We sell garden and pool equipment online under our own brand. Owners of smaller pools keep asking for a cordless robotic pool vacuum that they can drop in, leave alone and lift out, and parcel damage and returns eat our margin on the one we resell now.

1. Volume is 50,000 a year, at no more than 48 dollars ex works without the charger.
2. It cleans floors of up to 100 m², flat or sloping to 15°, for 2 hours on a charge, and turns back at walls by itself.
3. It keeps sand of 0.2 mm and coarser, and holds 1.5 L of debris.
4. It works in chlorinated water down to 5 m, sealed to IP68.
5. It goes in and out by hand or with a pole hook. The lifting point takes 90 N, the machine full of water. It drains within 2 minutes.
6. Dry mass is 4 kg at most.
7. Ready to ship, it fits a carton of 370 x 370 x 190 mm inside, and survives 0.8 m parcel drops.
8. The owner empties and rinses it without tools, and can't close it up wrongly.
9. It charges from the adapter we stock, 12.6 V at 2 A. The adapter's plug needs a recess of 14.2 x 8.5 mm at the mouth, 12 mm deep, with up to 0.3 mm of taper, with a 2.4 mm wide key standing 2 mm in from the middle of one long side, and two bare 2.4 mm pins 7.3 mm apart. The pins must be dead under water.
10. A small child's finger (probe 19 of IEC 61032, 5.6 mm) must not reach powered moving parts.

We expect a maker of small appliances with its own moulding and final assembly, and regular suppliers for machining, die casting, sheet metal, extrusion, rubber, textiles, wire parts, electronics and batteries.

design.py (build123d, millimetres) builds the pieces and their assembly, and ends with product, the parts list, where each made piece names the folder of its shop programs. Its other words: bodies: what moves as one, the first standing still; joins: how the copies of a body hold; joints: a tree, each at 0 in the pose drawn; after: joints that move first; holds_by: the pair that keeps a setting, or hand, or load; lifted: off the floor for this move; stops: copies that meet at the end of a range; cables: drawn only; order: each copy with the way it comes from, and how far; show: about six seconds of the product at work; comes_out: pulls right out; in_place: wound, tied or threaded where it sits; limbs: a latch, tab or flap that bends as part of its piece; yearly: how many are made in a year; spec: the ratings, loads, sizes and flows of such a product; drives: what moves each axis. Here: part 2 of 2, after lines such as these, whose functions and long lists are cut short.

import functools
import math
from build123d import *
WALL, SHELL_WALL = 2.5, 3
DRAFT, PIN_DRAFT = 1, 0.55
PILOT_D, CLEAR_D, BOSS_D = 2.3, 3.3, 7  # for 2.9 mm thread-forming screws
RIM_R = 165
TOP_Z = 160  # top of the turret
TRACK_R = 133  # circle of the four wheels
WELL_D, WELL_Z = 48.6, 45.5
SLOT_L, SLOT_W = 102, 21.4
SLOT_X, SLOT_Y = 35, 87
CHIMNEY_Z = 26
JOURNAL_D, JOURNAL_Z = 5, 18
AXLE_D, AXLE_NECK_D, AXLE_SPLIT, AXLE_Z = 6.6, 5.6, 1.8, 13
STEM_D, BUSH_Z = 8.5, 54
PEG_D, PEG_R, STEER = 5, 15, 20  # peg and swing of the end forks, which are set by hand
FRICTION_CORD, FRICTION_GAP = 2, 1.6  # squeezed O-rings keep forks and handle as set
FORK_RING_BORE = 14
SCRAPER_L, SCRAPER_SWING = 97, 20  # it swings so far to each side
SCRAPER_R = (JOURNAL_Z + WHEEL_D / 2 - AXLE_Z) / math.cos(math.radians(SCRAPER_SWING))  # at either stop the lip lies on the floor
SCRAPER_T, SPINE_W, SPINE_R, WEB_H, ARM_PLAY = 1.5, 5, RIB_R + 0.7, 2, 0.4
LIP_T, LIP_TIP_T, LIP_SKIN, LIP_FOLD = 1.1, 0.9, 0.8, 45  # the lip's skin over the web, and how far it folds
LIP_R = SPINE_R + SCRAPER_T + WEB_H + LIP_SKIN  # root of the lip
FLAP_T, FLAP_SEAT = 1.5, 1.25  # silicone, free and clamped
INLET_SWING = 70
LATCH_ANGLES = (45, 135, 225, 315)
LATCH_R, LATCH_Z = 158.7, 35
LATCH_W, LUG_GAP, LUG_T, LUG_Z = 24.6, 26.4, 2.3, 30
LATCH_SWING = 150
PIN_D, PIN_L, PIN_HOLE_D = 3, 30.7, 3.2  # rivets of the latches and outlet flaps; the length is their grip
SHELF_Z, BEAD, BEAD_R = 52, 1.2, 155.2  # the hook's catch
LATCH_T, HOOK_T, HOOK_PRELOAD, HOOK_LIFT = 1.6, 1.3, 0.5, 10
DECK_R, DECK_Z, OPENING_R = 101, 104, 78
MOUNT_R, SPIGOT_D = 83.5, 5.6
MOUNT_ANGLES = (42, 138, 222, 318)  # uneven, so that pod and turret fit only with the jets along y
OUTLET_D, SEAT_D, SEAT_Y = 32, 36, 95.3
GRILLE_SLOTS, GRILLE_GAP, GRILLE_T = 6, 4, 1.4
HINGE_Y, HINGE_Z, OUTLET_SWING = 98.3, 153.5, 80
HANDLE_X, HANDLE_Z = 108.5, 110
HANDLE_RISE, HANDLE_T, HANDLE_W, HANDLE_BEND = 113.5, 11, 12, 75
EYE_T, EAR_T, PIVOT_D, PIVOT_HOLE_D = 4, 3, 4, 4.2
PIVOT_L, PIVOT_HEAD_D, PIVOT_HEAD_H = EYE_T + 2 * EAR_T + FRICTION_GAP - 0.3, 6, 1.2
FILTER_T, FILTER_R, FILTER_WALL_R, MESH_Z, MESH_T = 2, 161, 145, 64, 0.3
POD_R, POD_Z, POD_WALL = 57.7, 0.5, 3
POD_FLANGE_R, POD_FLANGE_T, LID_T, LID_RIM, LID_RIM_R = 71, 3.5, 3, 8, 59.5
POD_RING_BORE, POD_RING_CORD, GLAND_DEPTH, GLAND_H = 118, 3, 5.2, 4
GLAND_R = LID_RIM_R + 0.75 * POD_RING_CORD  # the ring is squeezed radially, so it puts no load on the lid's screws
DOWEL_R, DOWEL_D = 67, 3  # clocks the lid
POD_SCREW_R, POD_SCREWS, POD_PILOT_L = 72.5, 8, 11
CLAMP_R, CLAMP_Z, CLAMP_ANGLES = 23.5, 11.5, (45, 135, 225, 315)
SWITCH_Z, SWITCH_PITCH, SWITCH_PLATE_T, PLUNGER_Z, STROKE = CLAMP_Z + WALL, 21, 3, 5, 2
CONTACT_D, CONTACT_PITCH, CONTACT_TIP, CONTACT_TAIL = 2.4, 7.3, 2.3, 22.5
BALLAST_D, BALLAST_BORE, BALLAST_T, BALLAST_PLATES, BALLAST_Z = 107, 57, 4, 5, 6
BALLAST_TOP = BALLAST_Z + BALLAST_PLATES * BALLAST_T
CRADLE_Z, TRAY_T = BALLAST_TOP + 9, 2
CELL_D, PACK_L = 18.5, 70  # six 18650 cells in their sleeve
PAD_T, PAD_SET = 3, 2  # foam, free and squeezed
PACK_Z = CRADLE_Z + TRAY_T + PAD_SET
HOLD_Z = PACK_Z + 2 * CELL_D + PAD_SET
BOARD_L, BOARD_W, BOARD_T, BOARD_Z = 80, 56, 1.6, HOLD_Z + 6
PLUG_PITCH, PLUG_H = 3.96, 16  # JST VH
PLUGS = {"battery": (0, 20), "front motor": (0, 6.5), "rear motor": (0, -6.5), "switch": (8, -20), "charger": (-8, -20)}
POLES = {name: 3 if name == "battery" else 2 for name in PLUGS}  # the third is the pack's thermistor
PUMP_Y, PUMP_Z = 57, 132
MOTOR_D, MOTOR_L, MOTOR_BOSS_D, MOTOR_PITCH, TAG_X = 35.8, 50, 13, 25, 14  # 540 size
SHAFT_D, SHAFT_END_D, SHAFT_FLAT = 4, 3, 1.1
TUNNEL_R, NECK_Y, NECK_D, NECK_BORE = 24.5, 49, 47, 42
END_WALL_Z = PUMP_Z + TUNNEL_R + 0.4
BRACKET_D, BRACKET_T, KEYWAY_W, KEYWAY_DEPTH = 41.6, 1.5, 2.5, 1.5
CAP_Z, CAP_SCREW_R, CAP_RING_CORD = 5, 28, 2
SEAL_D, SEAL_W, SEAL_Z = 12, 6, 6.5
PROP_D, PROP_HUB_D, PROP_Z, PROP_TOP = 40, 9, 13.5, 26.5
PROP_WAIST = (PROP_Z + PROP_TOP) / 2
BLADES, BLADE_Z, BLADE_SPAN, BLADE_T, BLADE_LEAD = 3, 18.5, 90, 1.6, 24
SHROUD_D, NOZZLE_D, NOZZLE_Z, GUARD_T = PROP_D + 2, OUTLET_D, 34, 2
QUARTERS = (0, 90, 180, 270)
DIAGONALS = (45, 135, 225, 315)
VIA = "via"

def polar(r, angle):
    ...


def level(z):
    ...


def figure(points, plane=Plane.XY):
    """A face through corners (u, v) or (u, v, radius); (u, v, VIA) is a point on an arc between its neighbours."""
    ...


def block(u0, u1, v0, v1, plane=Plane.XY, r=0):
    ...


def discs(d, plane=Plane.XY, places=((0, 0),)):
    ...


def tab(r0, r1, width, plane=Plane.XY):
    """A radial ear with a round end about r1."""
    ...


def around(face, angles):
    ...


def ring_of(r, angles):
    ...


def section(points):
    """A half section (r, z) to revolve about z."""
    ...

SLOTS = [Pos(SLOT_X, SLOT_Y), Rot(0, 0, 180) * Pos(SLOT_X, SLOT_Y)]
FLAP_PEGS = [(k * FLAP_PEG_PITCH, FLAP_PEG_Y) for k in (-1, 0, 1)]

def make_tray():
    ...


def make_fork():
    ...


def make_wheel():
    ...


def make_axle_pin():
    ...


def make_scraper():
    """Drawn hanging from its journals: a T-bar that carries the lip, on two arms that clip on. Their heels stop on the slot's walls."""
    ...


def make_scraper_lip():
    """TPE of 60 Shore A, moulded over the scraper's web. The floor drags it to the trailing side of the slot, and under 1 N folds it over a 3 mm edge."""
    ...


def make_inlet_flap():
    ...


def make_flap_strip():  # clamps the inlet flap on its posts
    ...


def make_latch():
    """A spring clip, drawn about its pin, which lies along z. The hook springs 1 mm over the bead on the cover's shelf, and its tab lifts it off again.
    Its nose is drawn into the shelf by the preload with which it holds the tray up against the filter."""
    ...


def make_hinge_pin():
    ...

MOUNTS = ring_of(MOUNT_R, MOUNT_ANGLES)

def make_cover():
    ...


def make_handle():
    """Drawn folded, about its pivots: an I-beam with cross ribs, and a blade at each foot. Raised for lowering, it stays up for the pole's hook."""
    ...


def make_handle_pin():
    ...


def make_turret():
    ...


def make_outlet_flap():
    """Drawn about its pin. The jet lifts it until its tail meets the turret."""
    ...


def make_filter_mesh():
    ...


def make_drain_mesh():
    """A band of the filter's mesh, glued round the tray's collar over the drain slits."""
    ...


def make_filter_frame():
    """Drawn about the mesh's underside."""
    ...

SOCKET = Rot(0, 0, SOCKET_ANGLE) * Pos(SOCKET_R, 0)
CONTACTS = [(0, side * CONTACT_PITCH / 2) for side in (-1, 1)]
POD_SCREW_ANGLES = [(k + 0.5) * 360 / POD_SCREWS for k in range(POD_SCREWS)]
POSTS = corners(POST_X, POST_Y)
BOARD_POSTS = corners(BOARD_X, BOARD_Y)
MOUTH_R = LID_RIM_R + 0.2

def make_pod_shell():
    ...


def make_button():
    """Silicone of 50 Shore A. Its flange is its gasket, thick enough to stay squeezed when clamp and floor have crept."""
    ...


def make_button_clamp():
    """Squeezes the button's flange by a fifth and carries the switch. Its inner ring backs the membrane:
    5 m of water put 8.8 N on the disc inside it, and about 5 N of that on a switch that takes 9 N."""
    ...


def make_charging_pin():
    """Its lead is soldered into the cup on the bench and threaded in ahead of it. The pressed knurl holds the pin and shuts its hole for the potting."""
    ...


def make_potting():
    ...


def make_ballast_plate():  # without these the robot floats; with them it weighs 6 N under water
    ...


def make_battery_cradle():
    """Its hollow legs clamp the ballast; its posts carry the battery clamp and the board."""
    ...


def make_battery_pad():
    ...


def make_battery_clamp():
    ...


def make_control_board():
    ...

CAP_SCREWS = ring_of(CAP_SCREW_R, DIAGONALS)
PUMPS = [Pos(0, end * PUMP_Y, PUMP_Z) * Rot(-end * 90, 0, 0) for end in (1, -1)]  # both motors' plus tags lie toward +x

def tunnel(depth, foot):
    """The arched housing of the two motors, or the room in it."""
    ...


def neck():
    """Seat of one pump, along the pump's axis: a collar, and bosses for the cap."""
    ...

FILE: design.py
@functools.cache
def neck_bore():
    root, r = NECK_Y - PUMP_Y - 5, NECK_BORE / 2
    with BuildPart() as bore:
        revolve(section([(0, root), (r - 0.15, root), (r, BRACKET_T), (r, CAP_Z - 0.8), (r + 0.5, CAP_Z + 0.2), (0, CAP_Z + 0.2)]), Axis.Z)
        extrude(around(block(MOTOR_D / 2 + 0.2, r + 1, -1.4, 1.4, level(root)), QUARTERS), -root, taper=0.7, mode=Mode.SUBTRACT)
        extrude(around(block(r - 1.4, r + 1, -1.1, 1.1), (90, 270)), BRACKET_T - 0.2, mode=Mode.SUBTRACT)  # keys
    return bore.part


@functools.cache
def make_pod_lid():
    top, rim, shoulder = DECK_Z + LID_T, DECK_Z - LID_RIM, DECK_Z - GLAND_DEPTH + GLAND_H
    with BuildPart() as lid:
        # The deep rim pilots in the pod's mouth and carries the O-ring.
        revolve(section([(0, DECK_Z), (LID_RIM_R - POD_WALL, DECK_Z), (LID_RIM_R - POD_WALL + 0.1, rim), (LID_RIM_R - 0.6, rim), (LID_RIM_R - 0.04, rim + 1),
                         (LID_RIM_R + 0.02, shoulder), (GLAND_R - 0.2, shoulder), (GLAND_R - 0.1, DECK_Z), (POD_FLANGE_R, DECK_Z), (POD_FLANGE_R, top),
                         (40, top + 0.6), (0, top + 0.6)]), Axis.Z)
        extrude(discs(DOWEL_D + 0.2, level(DECK_Z), [(DOWEL_R, 0)]), LID_T + 1, mode=Mode.SUBTRACT)
        extrude(around(tab(POD_FLANGE_R - 3, POD_SCREW_R, BOSS_D + 1, level(DECK_Z)), POD_SCREW_ANGLES), LID_T)
        extrude(around(tab(POD_FLANGE_R - 3, MOUNT_R, 10, level(DECK_Z)), MOUNT_ANGLES), LID_T)
        extrude(discs(CLEAR_D, level(DECK_Z), ring_of(POD_SCREW_R, POD_SCREW_ANGLES)), LID_T, mode=Mode.SUBTRACT)
        extrude(discs(SPIGOT_D + 0.2, level(DECK_Z), MOUNTS), LID_T, mode=Mode.SUBTRACT)
        for y in (-26, 0, 26):  # ribs against the water's pressure
            reach = math.sqrt((MOUTH_R - 2) ** 2 - y ** 2)
            extrude([block(side * (TUNNEL_R - 2), side * reach, y - 0.9, y + 0.9, level(DECK_Z)) for side in (-1, 1)], -2.9, taper=DRAFT)
        add(tunnel(0, DECK_Z + 1))
        extrude(discs(6, level(END_WALL_Z)), -1.5, taper=-5)  # pad for the gate
        with BuildPart(mode=Mode.PRIVATE) as end_wall:
            extrude(figure([(-26.2, DECK_Z + 1), (26.2, DECK_Z + 1), (25.2, END_WALL_Z, 6), (-25.2, END_WALL_Z, 6)], Plane.XZ), -NECK_Y)
            extrude(figure([(NECK_Y - 3.2, DECK_Z), (NECK_Y + 1, DECK_Z), (NECK_Y + 1, TOP_Z), (NECK_Y - 2.5, TOP_Z)], Plane.YZ), 30, both=True,
                    mode=Mode.INTERSECT)
        with PolarLocations(0, 2):
            add(end_wall.part)
        with Locations(*PUMPS):
            add(neck())
            add(neck_bore(), mode=Mode.SUBTRACT)
        add(tunnel(POD_WALL, DECK_Z - 4), mode=Mode.SUBTRACT)
    return lid.part


def bracket_plan():
    with BuildSketch() as plan:
        Circle(BRACKET_D / 2)
        with PolarLocations(BRACKET_D / 2, 2, 90):
            RectangleRounded(2 * KEYWAY_DEPTH, KEYWAY_W, 0.5, mode=Mode.SUBTRACT)
        Circle(MOTOR_BOSS_D / 2 + 0.1, mode=Mode.SUBTRACT)
        with PolarLocations(MOTOR_PITCH / 2, 2):
            Circle(1.7, mode=Mode.SUBTRACT)
    return plan.face()


def make_motor_bracket():  # fits the face of a 540-size motor
    with BuildPart() as bracket:
        extrude(bracket_plan(), BRACKET_T)
    return bracket.part


def make_motor_cap():
    """Traps the bracket, centres the motor's boss, and holds the shaft seal and the O-ring."""
    face, spigot, pilot, seal = CAP_Z + WALL, NECK_BORE / 2 - 0.78 * CAP_RING_CORD, MOTOR_BOSS_D / 2 + 0.08, SEAL_D / 2 - 0.1
    nose, guide = SEAL_Z + SEAL_W + 0.4, SHROUD_D / 2 - 0.1
    with BuildPart() as cap:
        revolve(section([(SHAFT_D / 2 + 0.6, CAP_Z), (pilot, CAP_Z), (pilot, BRACKET_T + 0.7), (pilot + 0.4, BRACKET_T + 0.3), (pilot + 2, BRACKET_T + 0.3),
                         (pilot + 2.1, CAP_Z), (spigot - 2.4, CAP_Z), (spigot - 2.3, BRACKET_T), (spigot - 0.4, BRACKET_T), (spigot, BRACKET_T + 0.6),
                         (spigot, CAP_Z), (NECK_D / 2, CAP_Z), (NECK_D / 2, face), (guide, face), (guide - 0.2, face + 1.2), (guide - 1.6, face + 1.2),
                         (guide - 1.8, face), (seal + 2.6, face, 0.8), (seal + 2.4, nose, 0.6), (seal + 0.5, nose), (seal + 0.1, nose - 0.5),
                         (seal, SEAL_Z + 2.7), (seal, SEAL_Z), (SHAFT_D / 2 + 0.6, SEAL_Z)]), Axis.Z)
        extrude(around(tab(NECK_D / 2 - 2, CAP_SCREW_R, BOSS_D, level(CAP_Z)), DIAGONALS), WALL)
        extrude(discs(CLEAR_D, level(CAP_Z), CAP_SCREWS), WALL, mode=Mode.SUBTRACT)
    return cap.part


def blade_sections(r0, r1, low, high):
    """Radial cuts through a helical blade, low to high about its middle."""
    turns = [BLADE_SPAN * k / 6 for k in range(7)]
    return [Pos(0, 0, BLADE_Z + BLADE_T / 2 + BLADE_LEAD * a / 360) * Rot(0, 0, a) * block(r0, r1, low, high, Plane.XZ) for a in turns]


def shaft_end(z, play=0):
    r, flat = SHAFT_END_D / 2 + play, SHAFT_FLAT + play
    edge = math.sqrt(r * r - flat * flat)
    return figure([(flat, edge), (-r, 0, VIA), (flat, -edge)], level(z))


def make_propeller():
    with BuildPart(mode=Mode.PRIVATE) as blade:
        loft(blade_sections(PROP_HUB_D / 2 - 1.5, PROP_D / 2 + 1, -BLADE_T / 2, BLADE_T / 2))
        tip = [polar(PROP_D / 2, a) for a in (18, BLADE_SPAN / 2, BLADE_SPAN - 14)]
        extrude(figure([polar(2, BLADE_SPAN / 2), polar(4, 3), polar(15, 2), (*polar(18.4, 7), VIA), tip[0], (*tip[1], VIA), tip[2],
                        (*polar(18.7, BLADE_SPAN - 5), VIA), polar(16, BLADE_SPAN - 2), polar(4, BLADE_SPAN - 3)]), NOZZLE_Z, mode=Mode.INTERSECT)
    with BuildPart(mode=Mode.PRIVATE) as root:  # under a blade the hub's draft runs the other way
        loft(blade_sections(PROP_HUB_D / 2 - 1, PROP_HUB_D, -10, 0))
        extrude(discs(PROP_HUB_D + 0.1, level(BLADE_Z - 0.5)), PROP_TOP - BLADE_Z + 0.5, taper=-DRAFT, mode=Mode.INTERSECT)
    with BuildPart() as propeller:
        revolve(section([(0, PROP_Z), (PROP_HUB_D / 2 - 0.1, PROP_Z, 0.5), (PROP_HUB_D / 2, BLADE_Z - 0.5), (PROP_HUB_D / 2 - 0.2, PROP_TOP), (0, PROP_TOP)]), Axis.Z)
        with PolarLocations(0, BLADES):
            add(blade.part)
            add(root.part)
        for end in (PROP_Z, PROP_TOP):
            loft([shaft_end(PROP_WAIST, 0.03), shaft_end(end, 0.11)], mode=Mode.SUBTRACT)
    return propeller.part


def make_guard():
    """A slotted cage that leads the water to the propeller, and a nozzle behind it."""
    foot, r, throat = CAP_Z + WALL, SHROUD_D / 2, NOZZLE_D / 2
    with BuildPart() as guard:
        revolve(section([(r + 0.1, foot), (r + GUARD_T + 0.1, foot), (r + GUARD_T - 0.15, PROP_TOP + 1.6, 3), (throat + GUARD_T, NOZZLE_Z - 0.6),
                         (throat + GUARD_T, NOZZLE_Z), (throat, NOZZLE_Z), (throat, NOZZLE_Z - 1.5), (r - 0.15, PROP_TOP + 0.7, 1.5)]), Axis.Z)
        # As narrow as the grille's, for a finger that comes in with the tray off
        slots = [q + a for q in QUARTERS for a in (-31, -15.5, 0, 15.5, 31)]
        extrude(around(block(r - 3, r + 4, -GRILLE_GAP / 2, GRILLE_GAP / 2, level(foot)), slots), BLADE_Z - foot, taper=DRAFT, mode=Mode.SUBTRACT)
        extrude(around(tab(r + 1, CAP_SCREW_R, BOSS_D - 0.6, level(foot)), DIAGONALS), WALL)
        extrude(discs(CLEAR_D, level(foot), CAP_SCREWS), WALL, mode=Mode.SUBTRACT)
    return guard.part


# ---- Bought parts
def make_motor():
    r, boss, bore = MOTOR_D / 2, MOTOR_BOSS_D / 2, SHAFT_D / 2 + 0.02
    with BuildPart() as can:
        revolve(section([(bore, 4.5), (boss, 4.5, 0.5), (boss, 0), (r, 0, 1), (r, -MOTOR_L), (boss, -MOTOR_L), (boss, -MOTOR_L - 4, 1), (bore, -MOTOR_L - 4),
                         (bore, -MOTOR_L + 3), (11.8, -MOTOR_L + 3), (11.8, -6), (bore, -6)]), Axis.Z)
        extrude(discs(3, places=ring_of(MOTOR_PITCH / 2, (0, 180))), -5.5, mode=Mode.SUBTRACT)
        extrude([block(x - 0.3, x + 0.3, -2, 2, level(-MOTOR_L)) for x in (-TAG_X, TAG_X)], -5)
    return can.part


def make_motor_rotor():
    r = SHAFT_D / 2
    with BuildPart() as rotor:
        revolve(section([(0, -MOTOR_L - 3.5), (r, -MOTOR_L - 3.5), (r, -MOTOR_L + 3.1), (4.5, -MOTOR_L + 3.1), (4.5, -38), (11.4, -38), (11.4, -11), (4, -11),
                         (4, -6.1), (r, -6.1), (r, PROP_Z - 0.3), (r - 0.1, PROP_Z), (0, PROP_Z)]), Axis.Z)
        extrude(shaft_end(PROP_Z), PROP_TOP + 5.5 - PROP_Z)
    return rotor.part


def make_shaft_seal():
    r, lip = SEAL_D / 2, SHAFT_D / 2
    with BuildPart() as seal:
        revolve(section([(lip, 0), (r, 0), (r, SEAL_W), (r - 1.2, SEAL_W), (r - 1.2, 1.4), (lip + 1.4, 1.4), (lip + 1.4, SEAL_W - 0.5), (lip + 0.5, SEAL_W - 0.5),
                         (lip, SEAL_W - 1), (lip, SEAL_W - 1.6), (lip + 0.5, 1.4), (lip, 0.6)]), Axis.Z)
    return seal.part


def o_ring(bore, cord):
    with BuildPart() as ring:
        Torus((bore + cord) / 2, cord / 2)
    return ring.part


def make_battery_pack():
    with BuildPart() as pack:
        with BuildSketch(Plane.XZ) as cells:
            with Locations((0, CELL_D)):
                Rectangle(2.8 * CELL_D, CELL_D)
                Rectangle(2 * CELL_D, 1.8 * CELL_D)
                with GridLocations(CELL_D - 0.02, CELL_D - 0.02, 3, 2):
                    Circle(CELL_D / 2 + 0.01)
        extrude(cells.sketch, PACK_L / 2, both=True)
    return pack.part


def make_switch():
    with BuildPart() as switch:
        extrude(block(-14, 14, -4.5, 4.5, level(SWITCH_Z), 2), SWITCH_PLATE_T)
        extrude(block(-6, 6, -6, 6, level(SWITCH_Z), 1), 18)
        extrude(discs(7, level(SWITCH_Z)), -5)
        extrude([block(x - 1.4, x + 1.4, -11, -6, level(BALLAST_TOP + 3.2)) for x in (-3, 3)], 0.6)
        extrude(discs(CLEAR_D, level(SWITCH_Z), ring_of(SWITCH_PITCH / 2, (0, 180))), SWITCH_PLATE_T, mode=Mode.SUBTRACT)
        extrude(discs(4.6, level(PLUNGER_Z)), 11, mode=Mode.SUBTRACT)
        extrude(discs(7.2, level(PLUNGER_Z + 11)), 2 + STROKE, mode=Mode.SUBTRACT)
    return switch.part


def make_switch_plunger():
    with BuildPart() as plunger:
        extrude(discs(4.5, level(PLUNGER_Z)), 11)
        extrude(discs(7, level(PLUNGER_Z + 11)), 2)
    return plunger.part


def plug_pins(poles, z):
    return [Pos((k - (poles - 1) / 2) * PLUG_PITCH, 0) * block(-0.57, 0.57, -0.57, 0.57, level(z)) for k in range(poles)]


def make_header(poles=2):
    half = poles * PLUG_PITCH / 2 - 0.05
    with BuildPart() as header:
        extrude(block(-half, half, -4.8, 2), 3.2)
        extrude(block(1.2 - half, half - 1.2, 2, 3.7), 9.4)
        extrude(plug_pins(poles, -3.2), 14)
    return header.part


def make_plug(poles=2):
    half = poles * PLUG_PITCH / 2 - 0.05
    with BuildPart() as plug:
        extrude(block(-half, half, -4.8, 2, level(3.2), 0.5), PLUG_H - 3.2)
        extrude(figure([(2, 10), (3.8, 10), (3.8, 6), (4.8, 6), (4.8, 14), (3.8, 14), (3.8, 11.5), (2, 11.5)], Plane.YZ), 2, both=True)
        extrude(plug_pins(poles, 3.2), 8, mode=Mode.SUBTRACT)
    return plug.part


def pan_screw(d, length, head_d, head_h, point):
    with BuildPart() as screw:
        revolve(section([(0, -length), (0.1 * d if point > 1 else 0.38 * d, -length), (d / 2, point - length), (d / 2, 0), (head_d / 2, 0),
                         (head_d / 2, head_h, 0.5 * head_h), (0, head_h)]), Axis.Z)
        extrude(around(block(-1.4, 1.4, -0.35, 0.35, level(head_h)), (0, 90)), -1.3, mode=Mode.SUBTRACT)
    return screw.part


def tapping_screw(length):
    return pan_screw(2.9, length, 5.5, 2.4, 2.3)


def make_lock_nut():
    with BuildPart() as nut:
        with BuildSketch():
            RegularPolygon(5.5 / 2, 6, major_radius=False)
        extrude(amount=2.4)
        extrude(discs(5.2, level(2.4)), 1.6, taper=14)
        extrude(discs(3), 4, mode=Mode.SUBTRACT)
    return nut.part


def make_washer():
    with BuildPart() as washer:
        revolve(section([(1.6, 0), (6, 0), (6, 1), (1.6, 1)]), Axis.Z)
    return washer.part


# ---- Places
UPTURNED = Pos(0, 0, TOP_Z) * Rot(0, 180, 0)
FORKS = [Pos(0, TRACK_R), Pos(0, -TRACK_R) * Rot(0, 0, 180), Pos(TRACK_R, 0), Pos(-TRACK_R, 0)]  # front, rear, two sides
LATCHES = [Rot(0, 0, a) * Pos(LATCH_R, 0, LATCH_Z) for a in LATCH_ANGLES]
OUTLETS = [Rot(0, 0, a) * Pos(0, HINGE_Y, HINGE_Z) for a in (0, 180)]
HINGE_PINS = [*[p * Rot(-90, 0, 0) * Pos(0, 0, -PIN_L / 2) for p in LATCHES],
              *[p * Rot(0, 90, 0) * Pos(0, 0, -PIN_L / 2) for p in OUTLETS]]
SCRAPERS = [Pos(side * SLOT_X, side * SLOT_Y, JOURNAL_Z) * Rot(-SCRAPER_SWING, 0, 0) for side in (1, -1)]
PIVOTS = [Rot(0, 0, a) * Pos(HANDLE_X + EYE_T / 2, 0, HANDLE_Z) * Rot(0, 90, 0) for a in (0, 180)]
BATTERY_HEADER, *HEADERS = [Pos(x, y, BOARD_Z + BOARD_T) for x, y in PLUGS.values()]


def at(places, z):
    return [UPTURNED * Pos(x, y, z) for x, y in places]


if __name__ == "__main__":
    short_screw, medium_screw, long_screw = tapping_screw(9.5), tapping_screw(13), tapping_screw(16)
    motor_screw, lock_nut, washer, hinge_pin = pan_screw(3, 5, 5.6, 2.4, 0.4), make_lock_nut(), make_washer(), make_hinge_pin()
    fork, wheel, axle_pin, latch = make_fork(), make_wheel(), make_axle_pin(), make_latch()
    scraper, scraper_lip = make_scraper(), make_scraper_lip()
    inlet_flap, flap_strip, outlet_flap, handle_pin = make_inlet_flap(), make_flap_strip(), make_outlet_flap(), make_handle_pin()
    charging_pin, ballast_plate, battery_pad = make_charging_pin(), make_ballast_plate(), make_battery_pad()
    motor, rotor, bracket, cap, seal = make_motor(), make_motor_rotor(), make_motor_bracket(), make_motor_cap(), make_shaft_seal()
    cap_ring, propeller, guard, header, plug = o_ring(39, CAP_RING_CORD), make_propeller(), make_guard(), make_header(), make_plug()
    fork_ring, handle_ring = o_ring(FORK_RING_BORE, FRICTION_CORD), o_ring(PIVOT_D, FRICTION_CORD)
    assembly = Compound(children=[
        UPTURNED * make_tray(),  # Tray-1
        UPTURNED * make_cover(),  # Cover-1
        UPTURNED * make_turret(),  # Turret-1
        *[UPTURNED * p * fork for p in FORKS],  # Fork
        *[UPTURNED * p * Pos(0, 0, AXLE_Z) * Rot(0, 90, 0) * wheel for p in FORKS],  # Wheel
        *[UPTURNED * p * Pos(0, 0, AXLE_Z) * axle_pin for p in FORKS],  # Axle pin
        *[UPTURNED * p * Pos(0, 0, WELL_Z - FRICTION_GAP / 2) * fork_ring for p in FORKS],  # Fork ring
        *[UPTURNED * p * Pos(0, 0, BUSH_Z) * washer for p in FORKS],  # Fork washer
        *[UPTURNED * p * Pos(0, 0, BUSH_Z + 1) * short_screw for p in FORKS],  # Fork screw
        *[UPTURNED * p * scraper for p in SCRAPERS],  # Scraper
        *[UPTURNED * p * scraper_lip for p in SCRAPERS],  # Scraper lip
        *[UPTURNED * p * Pos(0, 0, CHIMNEY_Z) * inlet_flap for p in SLOTS],  # Inlet flap
        *[UPTURNED * p * Pos(0, 0, CHIMNEY_Z + FLAP_SEAT) * flap_strip for p in SLOTS],  # Flap strip
        *[UPTURNED * p * Pos(x, y, CHIMNEY_Z + FLAP_SEAT + WALL) * short_screw for p in SLOTS for x, y in FLAP_PEGS],  # Strip screw
        *[UPTURNED * p * Rot(90, 0, 0) * latch for p in LATCHES],  # Latch
        *[UPTURNED * p * hinge_pin for p in HINGE_PINS],  # Hinge pin
        UPTURNED * Pos(0, 0, MESH_Z) * make_filter_frame(),  # Filter frame-1
        UPTURNED * Pos(0, 0, MESH_Z) * make_filter_mesh(),  # Filter mesh-1
        UPTURNED * make_drain_mesh(),  # Drain mesh-1
        UPTURNED * Pos(0, 0, HANDLE_Z) * make_handle(),  # Handle-1
        *[UPTURNED * p * Pos(0, 0, FRICTION_GAP + EAR_T - 0.25 - PIVOT_L) * handle_pin for p in PIVOTS],  # Handle pin
        *[UPTURNED * p * Pos(0, 0, FRICTION_GAP / 2 - 0.05) * handle_ring for p in PIVOTS],  # Handle ring
        *[UPTURNED * p * outlet_flap for p in OUTLETS],  # Outlet flap
        *[p * Rot(180, 0, 0) * long_screw for p in at(MOUNTS, DECK_Z - SHELL_WALL)],  # Turret screw
        UPTURNED * make_pod_shell(),  # Pod shell-1
        UPTURNED * make_button(),  # Button-1
        UPTURNED * make_button_clamp(),  # Button clamp-1
        *[p * short_screw for p in at(ring_of(CLAMP_R, CLAMP_ANGLES), SWITCH_Z)],  # Clamp screw
        UPTURNED * make_switch(),  # Switch-1
        UPTURNED * make_switch_plunger(),  # Switch plunger-1
        *[p * short_screw for p in at(ring_of(SWITCH_PITCH / 2, (0, 180)), SWITCH_Z + SWITCH_PLATE_T)],  # Switch screw
        *[UPTURNED * SOCKET * Pos(x, y) * charging_pin for x, y in CONTACTS],  # Charging pin
        UPTURNED * SOCKET * make_potting(),  # Potting-1
        *[UPTURNED * Pos(0, 0, BALLAST_Z + k * BALLAST_T) * ballast_plate for k in range(BALLAST_PLATES)],  # Ballast plate
        UPTURNED * make_battery_cradle(),  # Battery cradle-1
        *[p * medium_screw for p in at(POSTS, BALLAST_TOP + WALL)],  # Cradle screw
        *[UPTURNED * Pos(0, 0, z) * battery_pad for z in (CRADLE_Z + TRAY_T, HOLD_Z - PAD_T)],  # Battery pad
        UPTURNED * Pos(0, 0, PACK_Z) * make_battery_pack(),  # Battery pack-1
        UPTURNED * make_battery_clamp(),  # Battery clamp-1
        UPTURNED * Pos(0, 0, BOARD_Z) * make_control_board(),  # Control board-1

        *[p * long_screw for p in at(BOARD_POSTS, BOARD_Z + BOARD_T)],  # Board screw
        UPTURNED * BATTERY_HEADER * make_header(POLES["battery"]),  # Battery header-1
        UPTURNED * BATTERY_HEADER * make_plug(POLES["battery"]),  # Battery plug-1
        *[UPTURNED * p * header for p in HEADERS],  # Header
        *[UPTURNED * p * plug for p in HEADERS],  # Plug
        UPTURNED * Pos(0, 0, DECK_Z - GLAND_DEPTH + GLAND_H / 2) * o_ring(POD_RING_BORE, POD_RING_CORD),  # Pod O-ring-1
        UPTURNED * make_pod_lid(),  # Pod lid-1
        *[p * medium_screw for p in at(ring_of(POD_SCREW_R, POD_SCREW_ANGLES), DECK_Z + LID_T)],  # Lid screw
        *[UPTURNED * p * motor for p in PUMPS],  # Motor
        *[UPTURNED * p * rotor for p in PUMPS],  # Motor rotor
        *[UPTURNED * p * bracket for p in PUMPS],  # Motor bracket
        *[UPTURNED * p * Pos(x, y, BRACKET_T) * motor_screw for p in PUMPS for x, y in ring_of(MOTOR_PITCH / 2, (0, 180))],  # Motor screw
        *[UPTURNED * p * cap for p in PUMPS],  # Motor cap
        *[UPTURNED * p * Pos(0, 0, CAP_Z - 1.7) * cap_ring for p in PUMPS],  # Cap O-ring
        *[UPTURNED * p * Pos(0, 0, SEAL_Z) * seal for p in PUMPS],  # Shaft seal
        *[UPTURNED * p * propeller for p in PUMPS],  # Propeller
        *[UPTURNED * p * Pos(0, 0, PROP_TOP) * lock_nut for p in PUMPS],  # Propeller nut
        *[UPTURNED * p * guard for p in PUMPS],  # Guard
        *[UPTURNED * p * Pos(x, y, CAP_Z + 2 * WALL) * medium_screw for p in PUMPS for x, y in CAP_SCREWS],  # Guard screw
    ])


# ---- The product
def point(place, x=0, y=0, z=0):
    return [round(v, 3) for v in (UPTURNED * place * Pos(x, y, z)).position]


def way(place, x, y, z):
    return [round(a - b, 4) for a, b in zip((UPTURNED * place * Pos(x, y, z)).position, (UPTURNED * place).position)]


def copies(name, *numbers):
    return [f"{name}-{n}" for n in numbers]


def every(name, count):
    return copies(name, *range(1, count + 1))


def made(name, material, finish, **more):
    return {name: {"folder": name.lower().replace(" ", "_"), "material": material, "finish": finish, **more}}


def steel(names, size, **more):
    return {name: {"bought": size, "material": "stainless steel 316", "finish": "stainless steel", **more} for name in names}


def put(names, direction=(0, 0, 1), travel=60, **more):
    return {"put": [names] if isinstance(names, str) else names, "from": list(direction), "travel": travel, **more}


def lead(finish, *stations):
    """A 20 AWG wire inside the pod through (place, heading) stations."""
    return {"d": 1.7, "finish": f"{finish} plastic", "through": [["frame", point(HERE, *p), way(HERE, *d)] for p, d in stations]}


HERE, UP, DOWN = Location(), (0, 0, 1), (0, 0, -1)
INSIDE = (0, 0, -1)  # the side of the upturned robot from which its insides are fitted
PLUG_TOP = BOARD_Z + BOARD_T + PLUG_H
BLACK, WHITE = "#17171a plastic", "#ececee plastic"
MOTOR = "brushed DC motor, 540 size, 12 V 28 W, 5000 rpm, shaft to order: 4 mm stainless with flat and M3 end"
SWITCH = "latching push switch 24 V 8 A, operating force 9 N"
CONNECTOR = "JST VH 2-pin connector 10 A, header B2P-VH and plug VHR-2N"
BATTERY_CONNECTOR = "JST VH 3-pin connector 10 A, header B3P-VH and plug VHR-3N"


def from_plug(name, side):
    x, y = PLUGS[name]
    return (x + side * (POLES[name] - 1) * PLUG_PITCH / 2, y, PLUG_TOP), UP


def over_board(name, side):
    """From a plug in an arch over the board's edge."""
    (x, y, z), _ = from_plug(name, side)
    out = math.copysign(1, y)
    return [from_plug(name, side), ((x, y + 11 * out, z + 10), (0, out, 0)), ((x, y + 22 * out, z - 2), DOWN)]


def service_loop(side, end):
    """A motor's lead hangs in a loop beside the battery, so that the lid can lie next to the pod while it is plugged in."""
    tag = PUMP_Y - MOTOR_L - 3
    stations = [((9, 8, PLUG_TOP + 7), (1, 0.1, 0)), ((23, 9, PLUG_TOP - 4), (1, 0, -0.4)), ((48, 8, BOARD_Z), DOWN), ((48, 15, PACK_Z + 19), (0, 1, 0)),
                ((46, 22, BOARD_Z), UP), ((24, 18, PLUG_TOP - 4), (-1, -0.3, 0.3)), ((TAG_X + 1, tag + 2, PUMP_Z - 18), (0, -0.3, 1)), ((TAG_X, tag, PUMP_Z - 2), UP)]
    return [[(side * x, end * y, z) for x, y, z in station] for station in stations]


def battery_lead(side, colour):
    x = side * PLUG_PITCH
    return lead(colour, *over_board("battery", side), ((x, 42, HOLD_Z), DOWN), ((x, PACK_L / 2, HOLD_Z - 9), (0, -1, 0)))


def leads(side, colour):
    x = side * PLUG_PITCH / 2
    pin = (SOCKET * Pos(0, side * CONTACT_PITCH / 2, CONTACT_TAIL)).position
    return [
        battery_lead(side, colour),
        lead(colour, *over_board("switch", side), ((PLUGS["switch"][0] + x, -42, CRADLE_Z + 5), DOWN), ((side * 3, -30, BALLAST_TOP + 3.5), (0, 1, 0)),
             ((side * 3, -11, BALLAST_TOP + 3.5), (0, 1, 0))),
        lead(colour, *over_board("charger", side), ((-30 + x, -41 - x / 2, 68), (-1, 0.3, -0.6)), ((pin.X - 1, pin.Y - 4, 42), (0, 0.4, -1)), (tuple(pin), DOWN)),
        lead(colour, from_plug("front motor", side), *service_loop(side, 1)),
        lead(colour, from_plug("rear motor", side), *service_loop(side, -1)),
    ]


def pump_steps(n):
    out = way(PUMPS[n - 1], 0, 0, 1)
    pair, four = (2 * n - 1, 2 * n), range(4 * n - 3, 4 * n + 1)
    return [
        {"group": f"motor {n}", "steps": [{"put": [f"Motor-{n}", f"Motor rotor-{n}"]}, put(f"Motor bracket-{n}", out, 40), put(copies("Motor screw", *pair), out, 40)]},
        put(f"@motor {n}", out, 75),
        {"group": f"cap {n}", "steps": [{"put": [f"Motor cap-{n}"]}, put(f"Shaft seal-{n}", out, 12), put(f"Cap O-ring-{n}", [-v for v in out], 12)]},
        put(f"@cap {n}", out, 40), put(f"Propeller-{n}", out, 30), put(f"Propeller nut-{n}", out, 15), put(f"Guard-{n}", out, 35),
        put(copies("Guard screw", *four), out, 45),
    ]


def wheel_steps(n):
    head = way(FORKS[n - 1], -1, 0, 0)
    return [
        {"group": f"wheel {n}", "steps": [{"put": [f"Fork-{n}"]}, put(f"Wheel-{n}", UP, 45), put(f"Axle pin-{n}", head, 45),
                                          put(f"Fork ring-{n}", INSIDE, 15)]},
        put(f"@wheel {n}", UP, 65), put(f"Fork washer-{n}", INSIDE, 15), put(f"Fork screw-{n}", INSIDE, 20),
    ]


def scraper_steps(n):
    out = way(SCRAPERS[n - 1], 0, 0, -1)
    return [{"group": f"scraper {n}", "steps": [{"put": [f"Scraper-{n}"]}, put(f"Scraper lip-{n}", out, 10)]},  # the lip is moulded over it
            {"put": [f"@scraper {n}"], "path": [way(HERE, 0, 0, -8), way(HERE, 0, 0, -25)]}]


ENDS = ("front", "rear")
WHEELS = ("front wheel", "rear wheel", "left wheel", "right wheel")
FORK_COPIES = [[f"{name}-{n}" for name in ("Fork", "Axle pin", "Fork ring", "Fork washer", "Fork screw")] for n in (1, 2, 3, 4)]

product = {
    "name": "Cordless robotic pool vacuum",
    "yearly": 50000,
    "pieces": {
        **made("Tray", "ABS", BLACK), **made("Cover", "ABS", WHITE), **made("Turret", "ABS", BLACK),
        **made("Fork", "ABS", BLACK), **made("Wheel", "ABS", BLACK), **made("Axle pin", "acetal (POM)", BLACK),
        **made("Scraper", "PP", BLACK, flexible=True), **made("Scraper lip", "TPE", "black rubber"),  # the scraper's 1.5 mm clips spring over the journals
        **made("Inlet flap", "silicone", "black rubber"), **made("Flap strip", "ABS", BLACK),
        **made("Latch", "acetal (POM)", BLACK, flexible=True), **made("Filter frame", "PP", "light grey plastic"),
        **made("Filter mesh", "fabric", "white"), **made("Drain mesh", "fabric", "white"),  # woven polyester with 180 micron openings, drawn as sheets
        **made("Handle", "PBT-GF30", WHITE), **made("Outlet flap", "acetal (POM)", WHITE),
        **made("Handle pin", "stainless steel 316", "stainless steel", set=True), **made("Hinge pin", "stainless steel 316", "blackened steel", set=True),
        **made("Pod shell", "ABS", WHITE), **made("Pod lid", "ABS", WHITE), **made("Button", "silicone", "#d6323a plastic"),
        **made("Button clamp", "ABS", WHITE), **made("Charging pin", "brass C260", "nickel"), **made("Ballast plate", "mild steel S235", "zinc steel"),
        **made("Battery cradle", "ABS V0", BLACK), **made("Battery clamp", "ABS V0", BLACK), **made("Battery pad", "foam", "dark grey"),
        **made("Control board", "FR4", "green"), **made("Motor bracket", "galvanised steel DX51D", "zinc steel"), **made("Motor cap", "ABS", WHITE),
        **made("Propeller", "PBT-GF30", "#d9cfa8 plastic"), **made("Guard", "PC", "clear"),
        "Motor": {"bought": MOTOR, "finish": "zinc steel", "grams": 110,
                  "threads": [{"male": False, "d": 3, "pitch": 0.5, "from": [x, 0, 0], "to": [x, 0, -5.5]} for x in (-MOTOR_PITCH / 2, MOTOR_PITCH / 2)]},
        "Motor rotor": {"bought": MOTOR, "finish": "stainless steel", "grams": 60,
                        "threads": [{"male": True, "d": 3, "pitch": 0.5, "from": [0, 0, PROP_TOP - 1], "to": [0, 0, PROP_TOP + 5.5]}]},
        "Shaft seal": {"bought": "twin-lip shaft seal 4 x 12 x 6, NBR, stainless spring", "material": "rubber NBR", "finish": "black rubber", "grams": 1},
        "Pod O-ring": {"bought": "ORING 118x3", "material": "rubber EPDM"},
        "Cap O-ring": {"bought": "ORING 39x2", "material": "rubber EPDM"},
        "Fork ring": {"bought": "ORING 14x2", "material": "rubber EPDM"},
        "Handle ring": {"bought": "ORING 4x2", "material": "rubber EPDM"},
        "Battery pack": {"bought": "lithium-ion battery pack 3S2P 18650, 11.1 V 7000 mAh, with protection board and thermistor", "finish": "blue plastic", "grams": 320},
        "Switch": {"bought": SWITCH, "finish": "black plastic", "grams": 5},
        "Switch plunger": {"bought": SWITCH, "finish": "white plastic", "grams": 0.4},
        "Header": {"bought": CONNECTOR, "finish": "white plastic", "grams": 0.6},
        "Plug": {"bought": CONNECTOR, "finish": "white plastic", "grams": 0.8},
        "Battery header": {"bought": BATTERY_CONNECTOR, "finish": "white plastic", "grams": 0.9},
        "Battery plug": {"bought": BATTERY_CONNECTOR, "finish": "white plastic", "grams": 1.2},
        "Potting": {"bought": "epoxy potting resin", "material": "epoxy", "finish": "black plastic", "grams": 0.5},
        **steel(["Fork screw", "Strip screw", "Clamp screw", "Switch screw"], "TAPPING 2.9x9.5"),
        **steel(["Lid screw", "Cradle screw", "Guard screw"], "TAPPING 2.9x13"), **steel(["Turret screw", "Board screw"], "TAPPING 2.9x16"),
        **steel(["Motor screw"], "ISO7045 M3x5"),  # bought with a thread-locking patch, which is not drawn
        **steel(["Propeller nut"], "ISO10511 M3"),
        **steel(["Fork washer"], "penny washer 3.2 x 12 x 1, stainless", grams=0.8),
    },
    "bodies": {
        "frame": ["Cover-1"],
        "tray": ["Tray-1", "Drain mesh-1", *FORK_COPIES[2], *FORK_COPIES[3], *every("Inlet flap", 2), *every("Flap strip", 2), *every("Strip screw", 6), *every("Hinge pin", 4)],
        **{f"{end} fork": FORK_COPIES[k] for k, end in enumerate(ENDS)},
        **{name: [f"Wheel-{k + 1}"] for k, name in enumerate(WHEELS)},
        **{f"{end} scraper": [f"Scraper-{k + 1}", f"Scraper lip-{k + 1}"] for k, end in enumerate(ENDS)},
        **{f"latch {n}": [f"Latch-{n}"] for n in (1, 2, 3, 4)},
        **{f"{end} pump": [f"{name}-{k + 1}" for name in ("Motor rotor", "Propeller", "Propeller nut")] for k, end in enumerate(ENDS)},
        **{f"{end} outlet": [f"Outlet flap-{k + 1}"] for k, end in enumerate(ENDS)},
        "handle": ["Handle-1"],
        "plunger": ["Switch plunger-1"],
    },
    "joins": [
        *[[f"Axle pin-{n}", f"Fork-{n}", "snap"] for n in (1, 2, 3, 4)],
        *[[pin, "Tray-1", "stake"] for pin in every("Hinge pin", 4)],
        *[[pin, "Turret-1", "stake"] for pin in copies("Hinge pin", 5, 6)],
        *[[pin, "Cover-1", "stake"] for pin in every("Handle pin", 2)],
        *[[f"Shaft seal-{n}", f"Motor cap-{n}", "press"] for n in (1, 2)],
        ["Pod O-ring-1", "Pod lid-1", "press"],  # stretched onto the rim
        *[[pin, "Pod shell-1", "press"] for pin in every("Charging pin", 2)],
        *[[pin, "Potting-1", "glue"] for pin in every("Charging pin", 2)],
        ["Potting-1", "Pod shell-1", "glue"],  # the resin is cast round the pins and bonds as it sets
        *[[header, "Control board-1", "solder"] for header in ("Battery header-1", *every("Header", 4))],
        ["Filter frame-1", "Filter mesh-1", "overmould"],
        ["Drain mesh-1", "Tray-1", "glue"],
        *[[f"Scraper lip-{n}", f"Scraper-{n}", "overmould"] for n in (1, 2)],
        ["Battery pad-1", "Battery cradle-1", "glue"], ["Battery pad-2", "Battery clamp-1", "glue"],  # self-adhesive
    ],
    "joints": [
        *[{"name": f"{end} pump", "type": "hinge", "on": "frame", "moves": f"{end} pump", "at": point(p), "axis": way(p, 0, 0, -1)} for end, p in zip(ENDS, PUMPS)],
        *[{"name": f"{end} outlet", "type": "hinge", "on": "frame", "moves": f"{end} outlet", "at": point(p), "axis": way(p, 1, 0, 0),
           "range": [0, OUTLET_SWING], "holds_by": "load"} for end, p in zip(ENDS, OUTLETS)],
        {"name": "tray", "type": "slide", "on": "frame", "moves": "tray", "at": point(HERE), "axis": UP, "range": [0, 80], "comes_out": True,
         "after": {f"latch {n}": LATCH_SWING for n in (1, 2, 3, 4)}, "holds_by": "hand"},
        # The jet's moment loads the leading wheel, so each end fork steers one way of travel.
        *[{"name": f"{end} fork", "type": "hinge", "on": "tray", "moves": f"{end} fork", "at": point(p, z=WELL_Z), "axis": UP, "range": [-STEER, STEER],
           "holds_by": [f"Fork ring-{k + 1}", "Tray-1"]} for k, (end, p) in enumerate(zip(ENDS, FORKS))],
        *[{"name": name, "type": "hinge", "on": on, "moves": name, "at": point(p, z=AXLE_Z), "axis": [1, 0, 0]}
          for name, on, p in zip(WHEELS, ("front fork", "rear fork", "tray", "tray"), FORKS)],
        *[{"name": f"{end} scraper", "type": "hinge", "on": "tray", "moves": f"{end} scraper", "at": point(p), "axis": way(p, 1, 0, 0),
           "range": [0, 2 * SCRAPER_SWING], "holds_by": "load"} for end, p in zip(ENDS, SCRAPERS)],
        *[{"name": f"latch {k + 1}", "type": "hinge", "on": "tray", "moves": f"latch {k + 1}", "at": point(p), "axis": way(p, 0, 1, 0),
           "range": [0, LATCH_SWING], "after": {f"hook {k + 1}": HOOK_LIFT}, "holds_by": [f"Latch-{k + 1}", "Cover-1"]} for k, p in enumerate(LATCHES)],
        {"name": "handle", "type": "hinge", "on": "frame", "moves": "handle", "at": point(HERE, z=HANDLE_Z), "axis": way(HERE, 1, 0, 0), "range": [0, 180],
         "holds_by": ["Handle ring-1", "Handle-1"], "lifted": True},
        {"name": "button", "type": "slide", "on": "frame", "moves": "plunger", "at": point(HERE, z=PLUNGER_Z), "axis": DOWN, "range": [0, STROKE],
         "holds_by": ["Switch plunger-1", "Switch-1"]},
    ],
    "stops": [
        *[{"joint": f"{end} fork", "at": side * STEER, "between": [f"Fork-{k + 1}", "Tray-1"]} for k, end in enumerate(ENDS) for side in (-1, 1)],
        *[{"joint": f"{end} outlet", "at": OUTLET_SWING, "between": [f"Outlet flap-{k + 1}", "Turret-1"]} for k, end in enumerate(ENDS)],
        *[{"joint": f"{end} scraper", "at": angle, "between": [f"Scraper-{k + 1}", "Tray-1"]} for k, end in enumerate(ENDS) for angle in (0, 2 * SCRAPER_SWING)],
        *[{"joint": f"latch {n}", "at": LATCH_SWING, "between": [f"Latch-{n}", "Tray-1"]} for n in (1, 2, 3, 4)],
        *[{"joint": "handle", "at": angle, "between": ["Handle-1", "Cover-1"]} for angle in (0, 180)],
    ],
    "limbs": [  # the inlet flaps and the scrapers' lips curl, and a latch's leg bends with its hook; each is taken as turning at its root
        *[{"name": f"{end} inlet", "of": f"Inlet flap-{k + 1}", "box": [[-SLOT_L, -SLOT_W / 2, -1], [SLOT_L, SLOT_W, FLAP_T + 1]],
           "at": point(p, 0, -SLOT_W / 2, CHIMNEY_Z + FLAP_T / 2), "axis": way(p, 1, 0, 0), "range": [0, INLET_SWING]} for k, (end, p) in enumerate(zip(ENDS, SLOTS))],
        *[{"name": f"{end} lip", "of": f"Scraper lip-{k + 1}", "box": [[-SCRAPER_L, -SPINE_W, -SCRAPER_R - 1], [SCRAPER_L, SPINE_W, -LIP_R - 1]],
           "at": point(p, z=-LIP_R - 1), "axis": way(p, 1, 0, 0), "range": [-LIP_FOLD, LIP_FOLD]} for k, (end, p) in enumerate(zip(ENDS, SCRAPERS))],
        *[{"name": f"hook {k + 1}", "of": f"Latch-{k + 1}", "box": [[-9, SHELF_Z - LATCH_Z - 1, -LATCH_W], [4.2, SHELF_Z - LATCH_Z + 12, LATCH_W]],
           "at": point(p, 4.2, 0, SHELF_Z - LATCH_Z + BEAD + 0.5), "axis": way(p, 0, 1, 0), "range": [0, HOOK_LIFT]} for k, p in enumerate(LATCHES)],
    ],
    # Direct drive: 0.04 N m at 5000 rpm is 21 W at the shaft, from 28 W. 85 L/min through the grille's 570 mm2 push with 3.5 N.
    "drives": [{"joint": f"{end} pump", "by": [f"Motor-{k + 1}", f"Motor rotor-{k + 1}"], "rated": 0.04, "peak": 0.1, "speed": 30000} for k, end in enumerate(ENDS)],
    # Rails: PACK, 11.1 V 2.5 A (6 A at the current limit), from the battery at J1 through fuse F1.
    #        VSW, the same after the red button's switch at J4, which cuts both drives. +3V3, 30 mA, from U1, which VSW or the charger feeds.
    #        Charger, 12.6 V 2 A, from the two pins at J5 through Q3 and Q4 into PACK. The controller turns these on only while a charger
    #        is there and the pack's thermistor, on the yellow lead to J1, reads 0 to 45 C. Off, they leave the pins at 3 mV.
    # Front motor: Q1, leads from J2. Rear motor: Q2, leads from J3. They run in turn, and shunt R1 reads their current.
    # On the board are the accelerometer that feels the wall, a service lamp, and the sounder, which is heard through the sealed pod:
    # a magnetic buzzer of 85 dB, which Q6 drives from VSW with 30 mA.
    "cables": [*leads(1, "red"), *leads(-1, "black"), battery_lead(0, "yellow")],
    "order": [
        {"group": "pod", "steps": [
            {"put": ["Pod shell-1"]}, put(every("Charging pin", 2), UP, 30), {"put": ["Potting-1"], "in_place": "poured"},
            put("Button-1", INSIDE, 110), put("Button clamp-1", INSIDE, 110), put(every("Clamp screw", 4), INSIDE, 110),
            put(["Switch-1", "Switch plunger-1"], INSIDE, 110), put(every("Switch screw", 2), INSIDE, 110),
            *[put(plate, INSIDE, 110) for plate in every("Ballast plate", BALLAST_PLATES)],
            put("Battery cradle-1", INSIDE, 90), put(every("Cradle screw", 4), INSIDE, 100), put("Battery pad-1", INSIDE, 80),
            put("Battery pack-1", INSIDE, 80),
            {"group": "clamp", "steps": [{"put": ["Battery clamp-1"]}, put("Battery pad-2", UP, 10)]}, put("@clamp", INSIDE, 40),
            {"group": "board", "steps": [{"put": ["Control board-1"]}, put(["Battery header-1", *every("Header", 4)], INSIDE, 10)]},
            put("@board", INSIDE, 40), put(every("Board screw", 4), INSIDE, 45),
            put(["Battery plug-1", *every("Plug", 4)], INSIDE, 25),  # the motors' two go in once the finished lid lies beside the pod
            {"group": "lid", "steps": [{"put": ["Pod lid-1"]}, *pump_steps(1), *pump_steps(2), put("Pod O-ring-1", UP, 15)]},
            put("@lid", INSIDE, 20), put(every("Lid screw", POD_SCREWS), INSIDE, 70)]},
        {"put": ["Turret-1"]},
        *[step for n, p in zip((1, 2), OUTLETS) for step in (put(f"Outlet flap-{n}", way(p, 0, 1, 0), 15), put(f"Hinge pin-{n + 4}", way(p, 1, 0, 0), 50))],
        put("@pod", UP, 70),
        {"group": "cover", "steps": [{"put": ["Cover-1"]}, put("Handle-1", INSIDE, 25), put(every("Handle ring", 2), INSIDE, 20),
                                     put("Handle pin-1", (-1, 0, 0), 20), put("Handle pin-2", (1, 0, 0), 20)]},
        put("@cover", UP, 125), put(every("Turret screw", 4), UP, 120),
        {"group": "filter", "steps": [{"put": ["Filter mesh-1"]}, put("Filter frame-1", INSIDE, 20)]},  # the frame is moulded over the mesh
        put("@filter", UP, 75),
        {"group": "tray", "steps": [
            {"put": ["Tray-1"]}, put("Drain mesh-1", INSIDE, 40), put(every("Inlet flap", 2), INSIDE, 40), put(every("Flap strip", 2), INSIDE, 40), put(every("Strip screw", 6), INSIDE, 45),
            *[step for n in (1, 2, 3, 4) for step in wheel_steps(n)], *scraper_steps(1), *scraper_steps(2)]},
        put("@tray", UP, 75),
        *[step for k, p in enumerate(LATCHES)
          for step in ({"put": [f"Latch-{k + 1}"], "path": [way(p, 0, 0, BEAD + HOOK_PRELOAD + 0.2), way(p, 20, 0, 0)]}, put(f"Hinge pin-{k + 1}", way(p, 0, 1, 0), 36))],
    ],
    "show": [
        {"move": {"front fork": STEER, "rear fork": -STEER}, "seconds": 0.5},
        {"move": {"front fork": 5, "rear fork": 0}, "seconds": 0.4},
        {"move": {"button": STROKE}, "seconds": 0.3},
        {"move": {"rear pump": 720, "rear outlet": OUTLET_SWING, "front inlet": INLET_SWING, "rear inlet": INLET_SWING,
                  **dict.fromkeys(WHEELS, 120)}, "seconds": 0.8},
        {"move": {"rear pump": 2880, **dict.fromkeys(WHEELS, 720)}, "seconds": 1.4, "steady": True},
        {"move": {"front pump": 720, "rear outlet": 0, "front outlet": OUTLET_SWING,
                  "front scraper": 2 * SCRAPER_SWING, "rear scraper": 2 * SCRAPER_SWING, **dict.fromkeys(WHEELS, 600)}, "seconds": 0.9},
        {"move": {"front pump": 2880, **dict.fromkeys(WHEELS, 0)}, "seconds": 1.4, "steady": True},
        {"move": {"button": 0, "front outlet": 0, "front inlet": 0, "rear inlet": 0}, "seconds": 0.6},
    ],
    "spec": {
        "size": [2 * RIM_R, 2 * RIM_R, None], "grams": 3500, "volts": 11.1, "watts": 28, "ip": 68, "run_hours": 2,
        # The robot hangs on its raised handle full of water, and 5 m of water press on the pod from outside
        "loads": [{"on": "Handle-1", "newtons": 90, "way": [0, 1, 0], "at": point(HERE, 0, HANDLE_RISE, HANDLE_Z)}, {"in": "Pod shell-1", "bar": 0.5}],
        # The path runs from slot to outlet through the mesh; the pressure is the jet's, and the chamber is under slight suction
        "flows": [{"of": "water", "bar": 0.02, "in": point(slot, z=CHIMNEY_Z / 2), "out": point(pump, (GRILLE_GAP + GRILLE_T) / 2, OUTLET_D / 4, NOZZLE_Z + 3),
                   "open": {f"{end} inlet": INLET_SWING, f"{end} outlet": OUTLET_SWING}} for end, slot, pump in zip(ENDS, SLOTS, PUMPS)],
    },
}
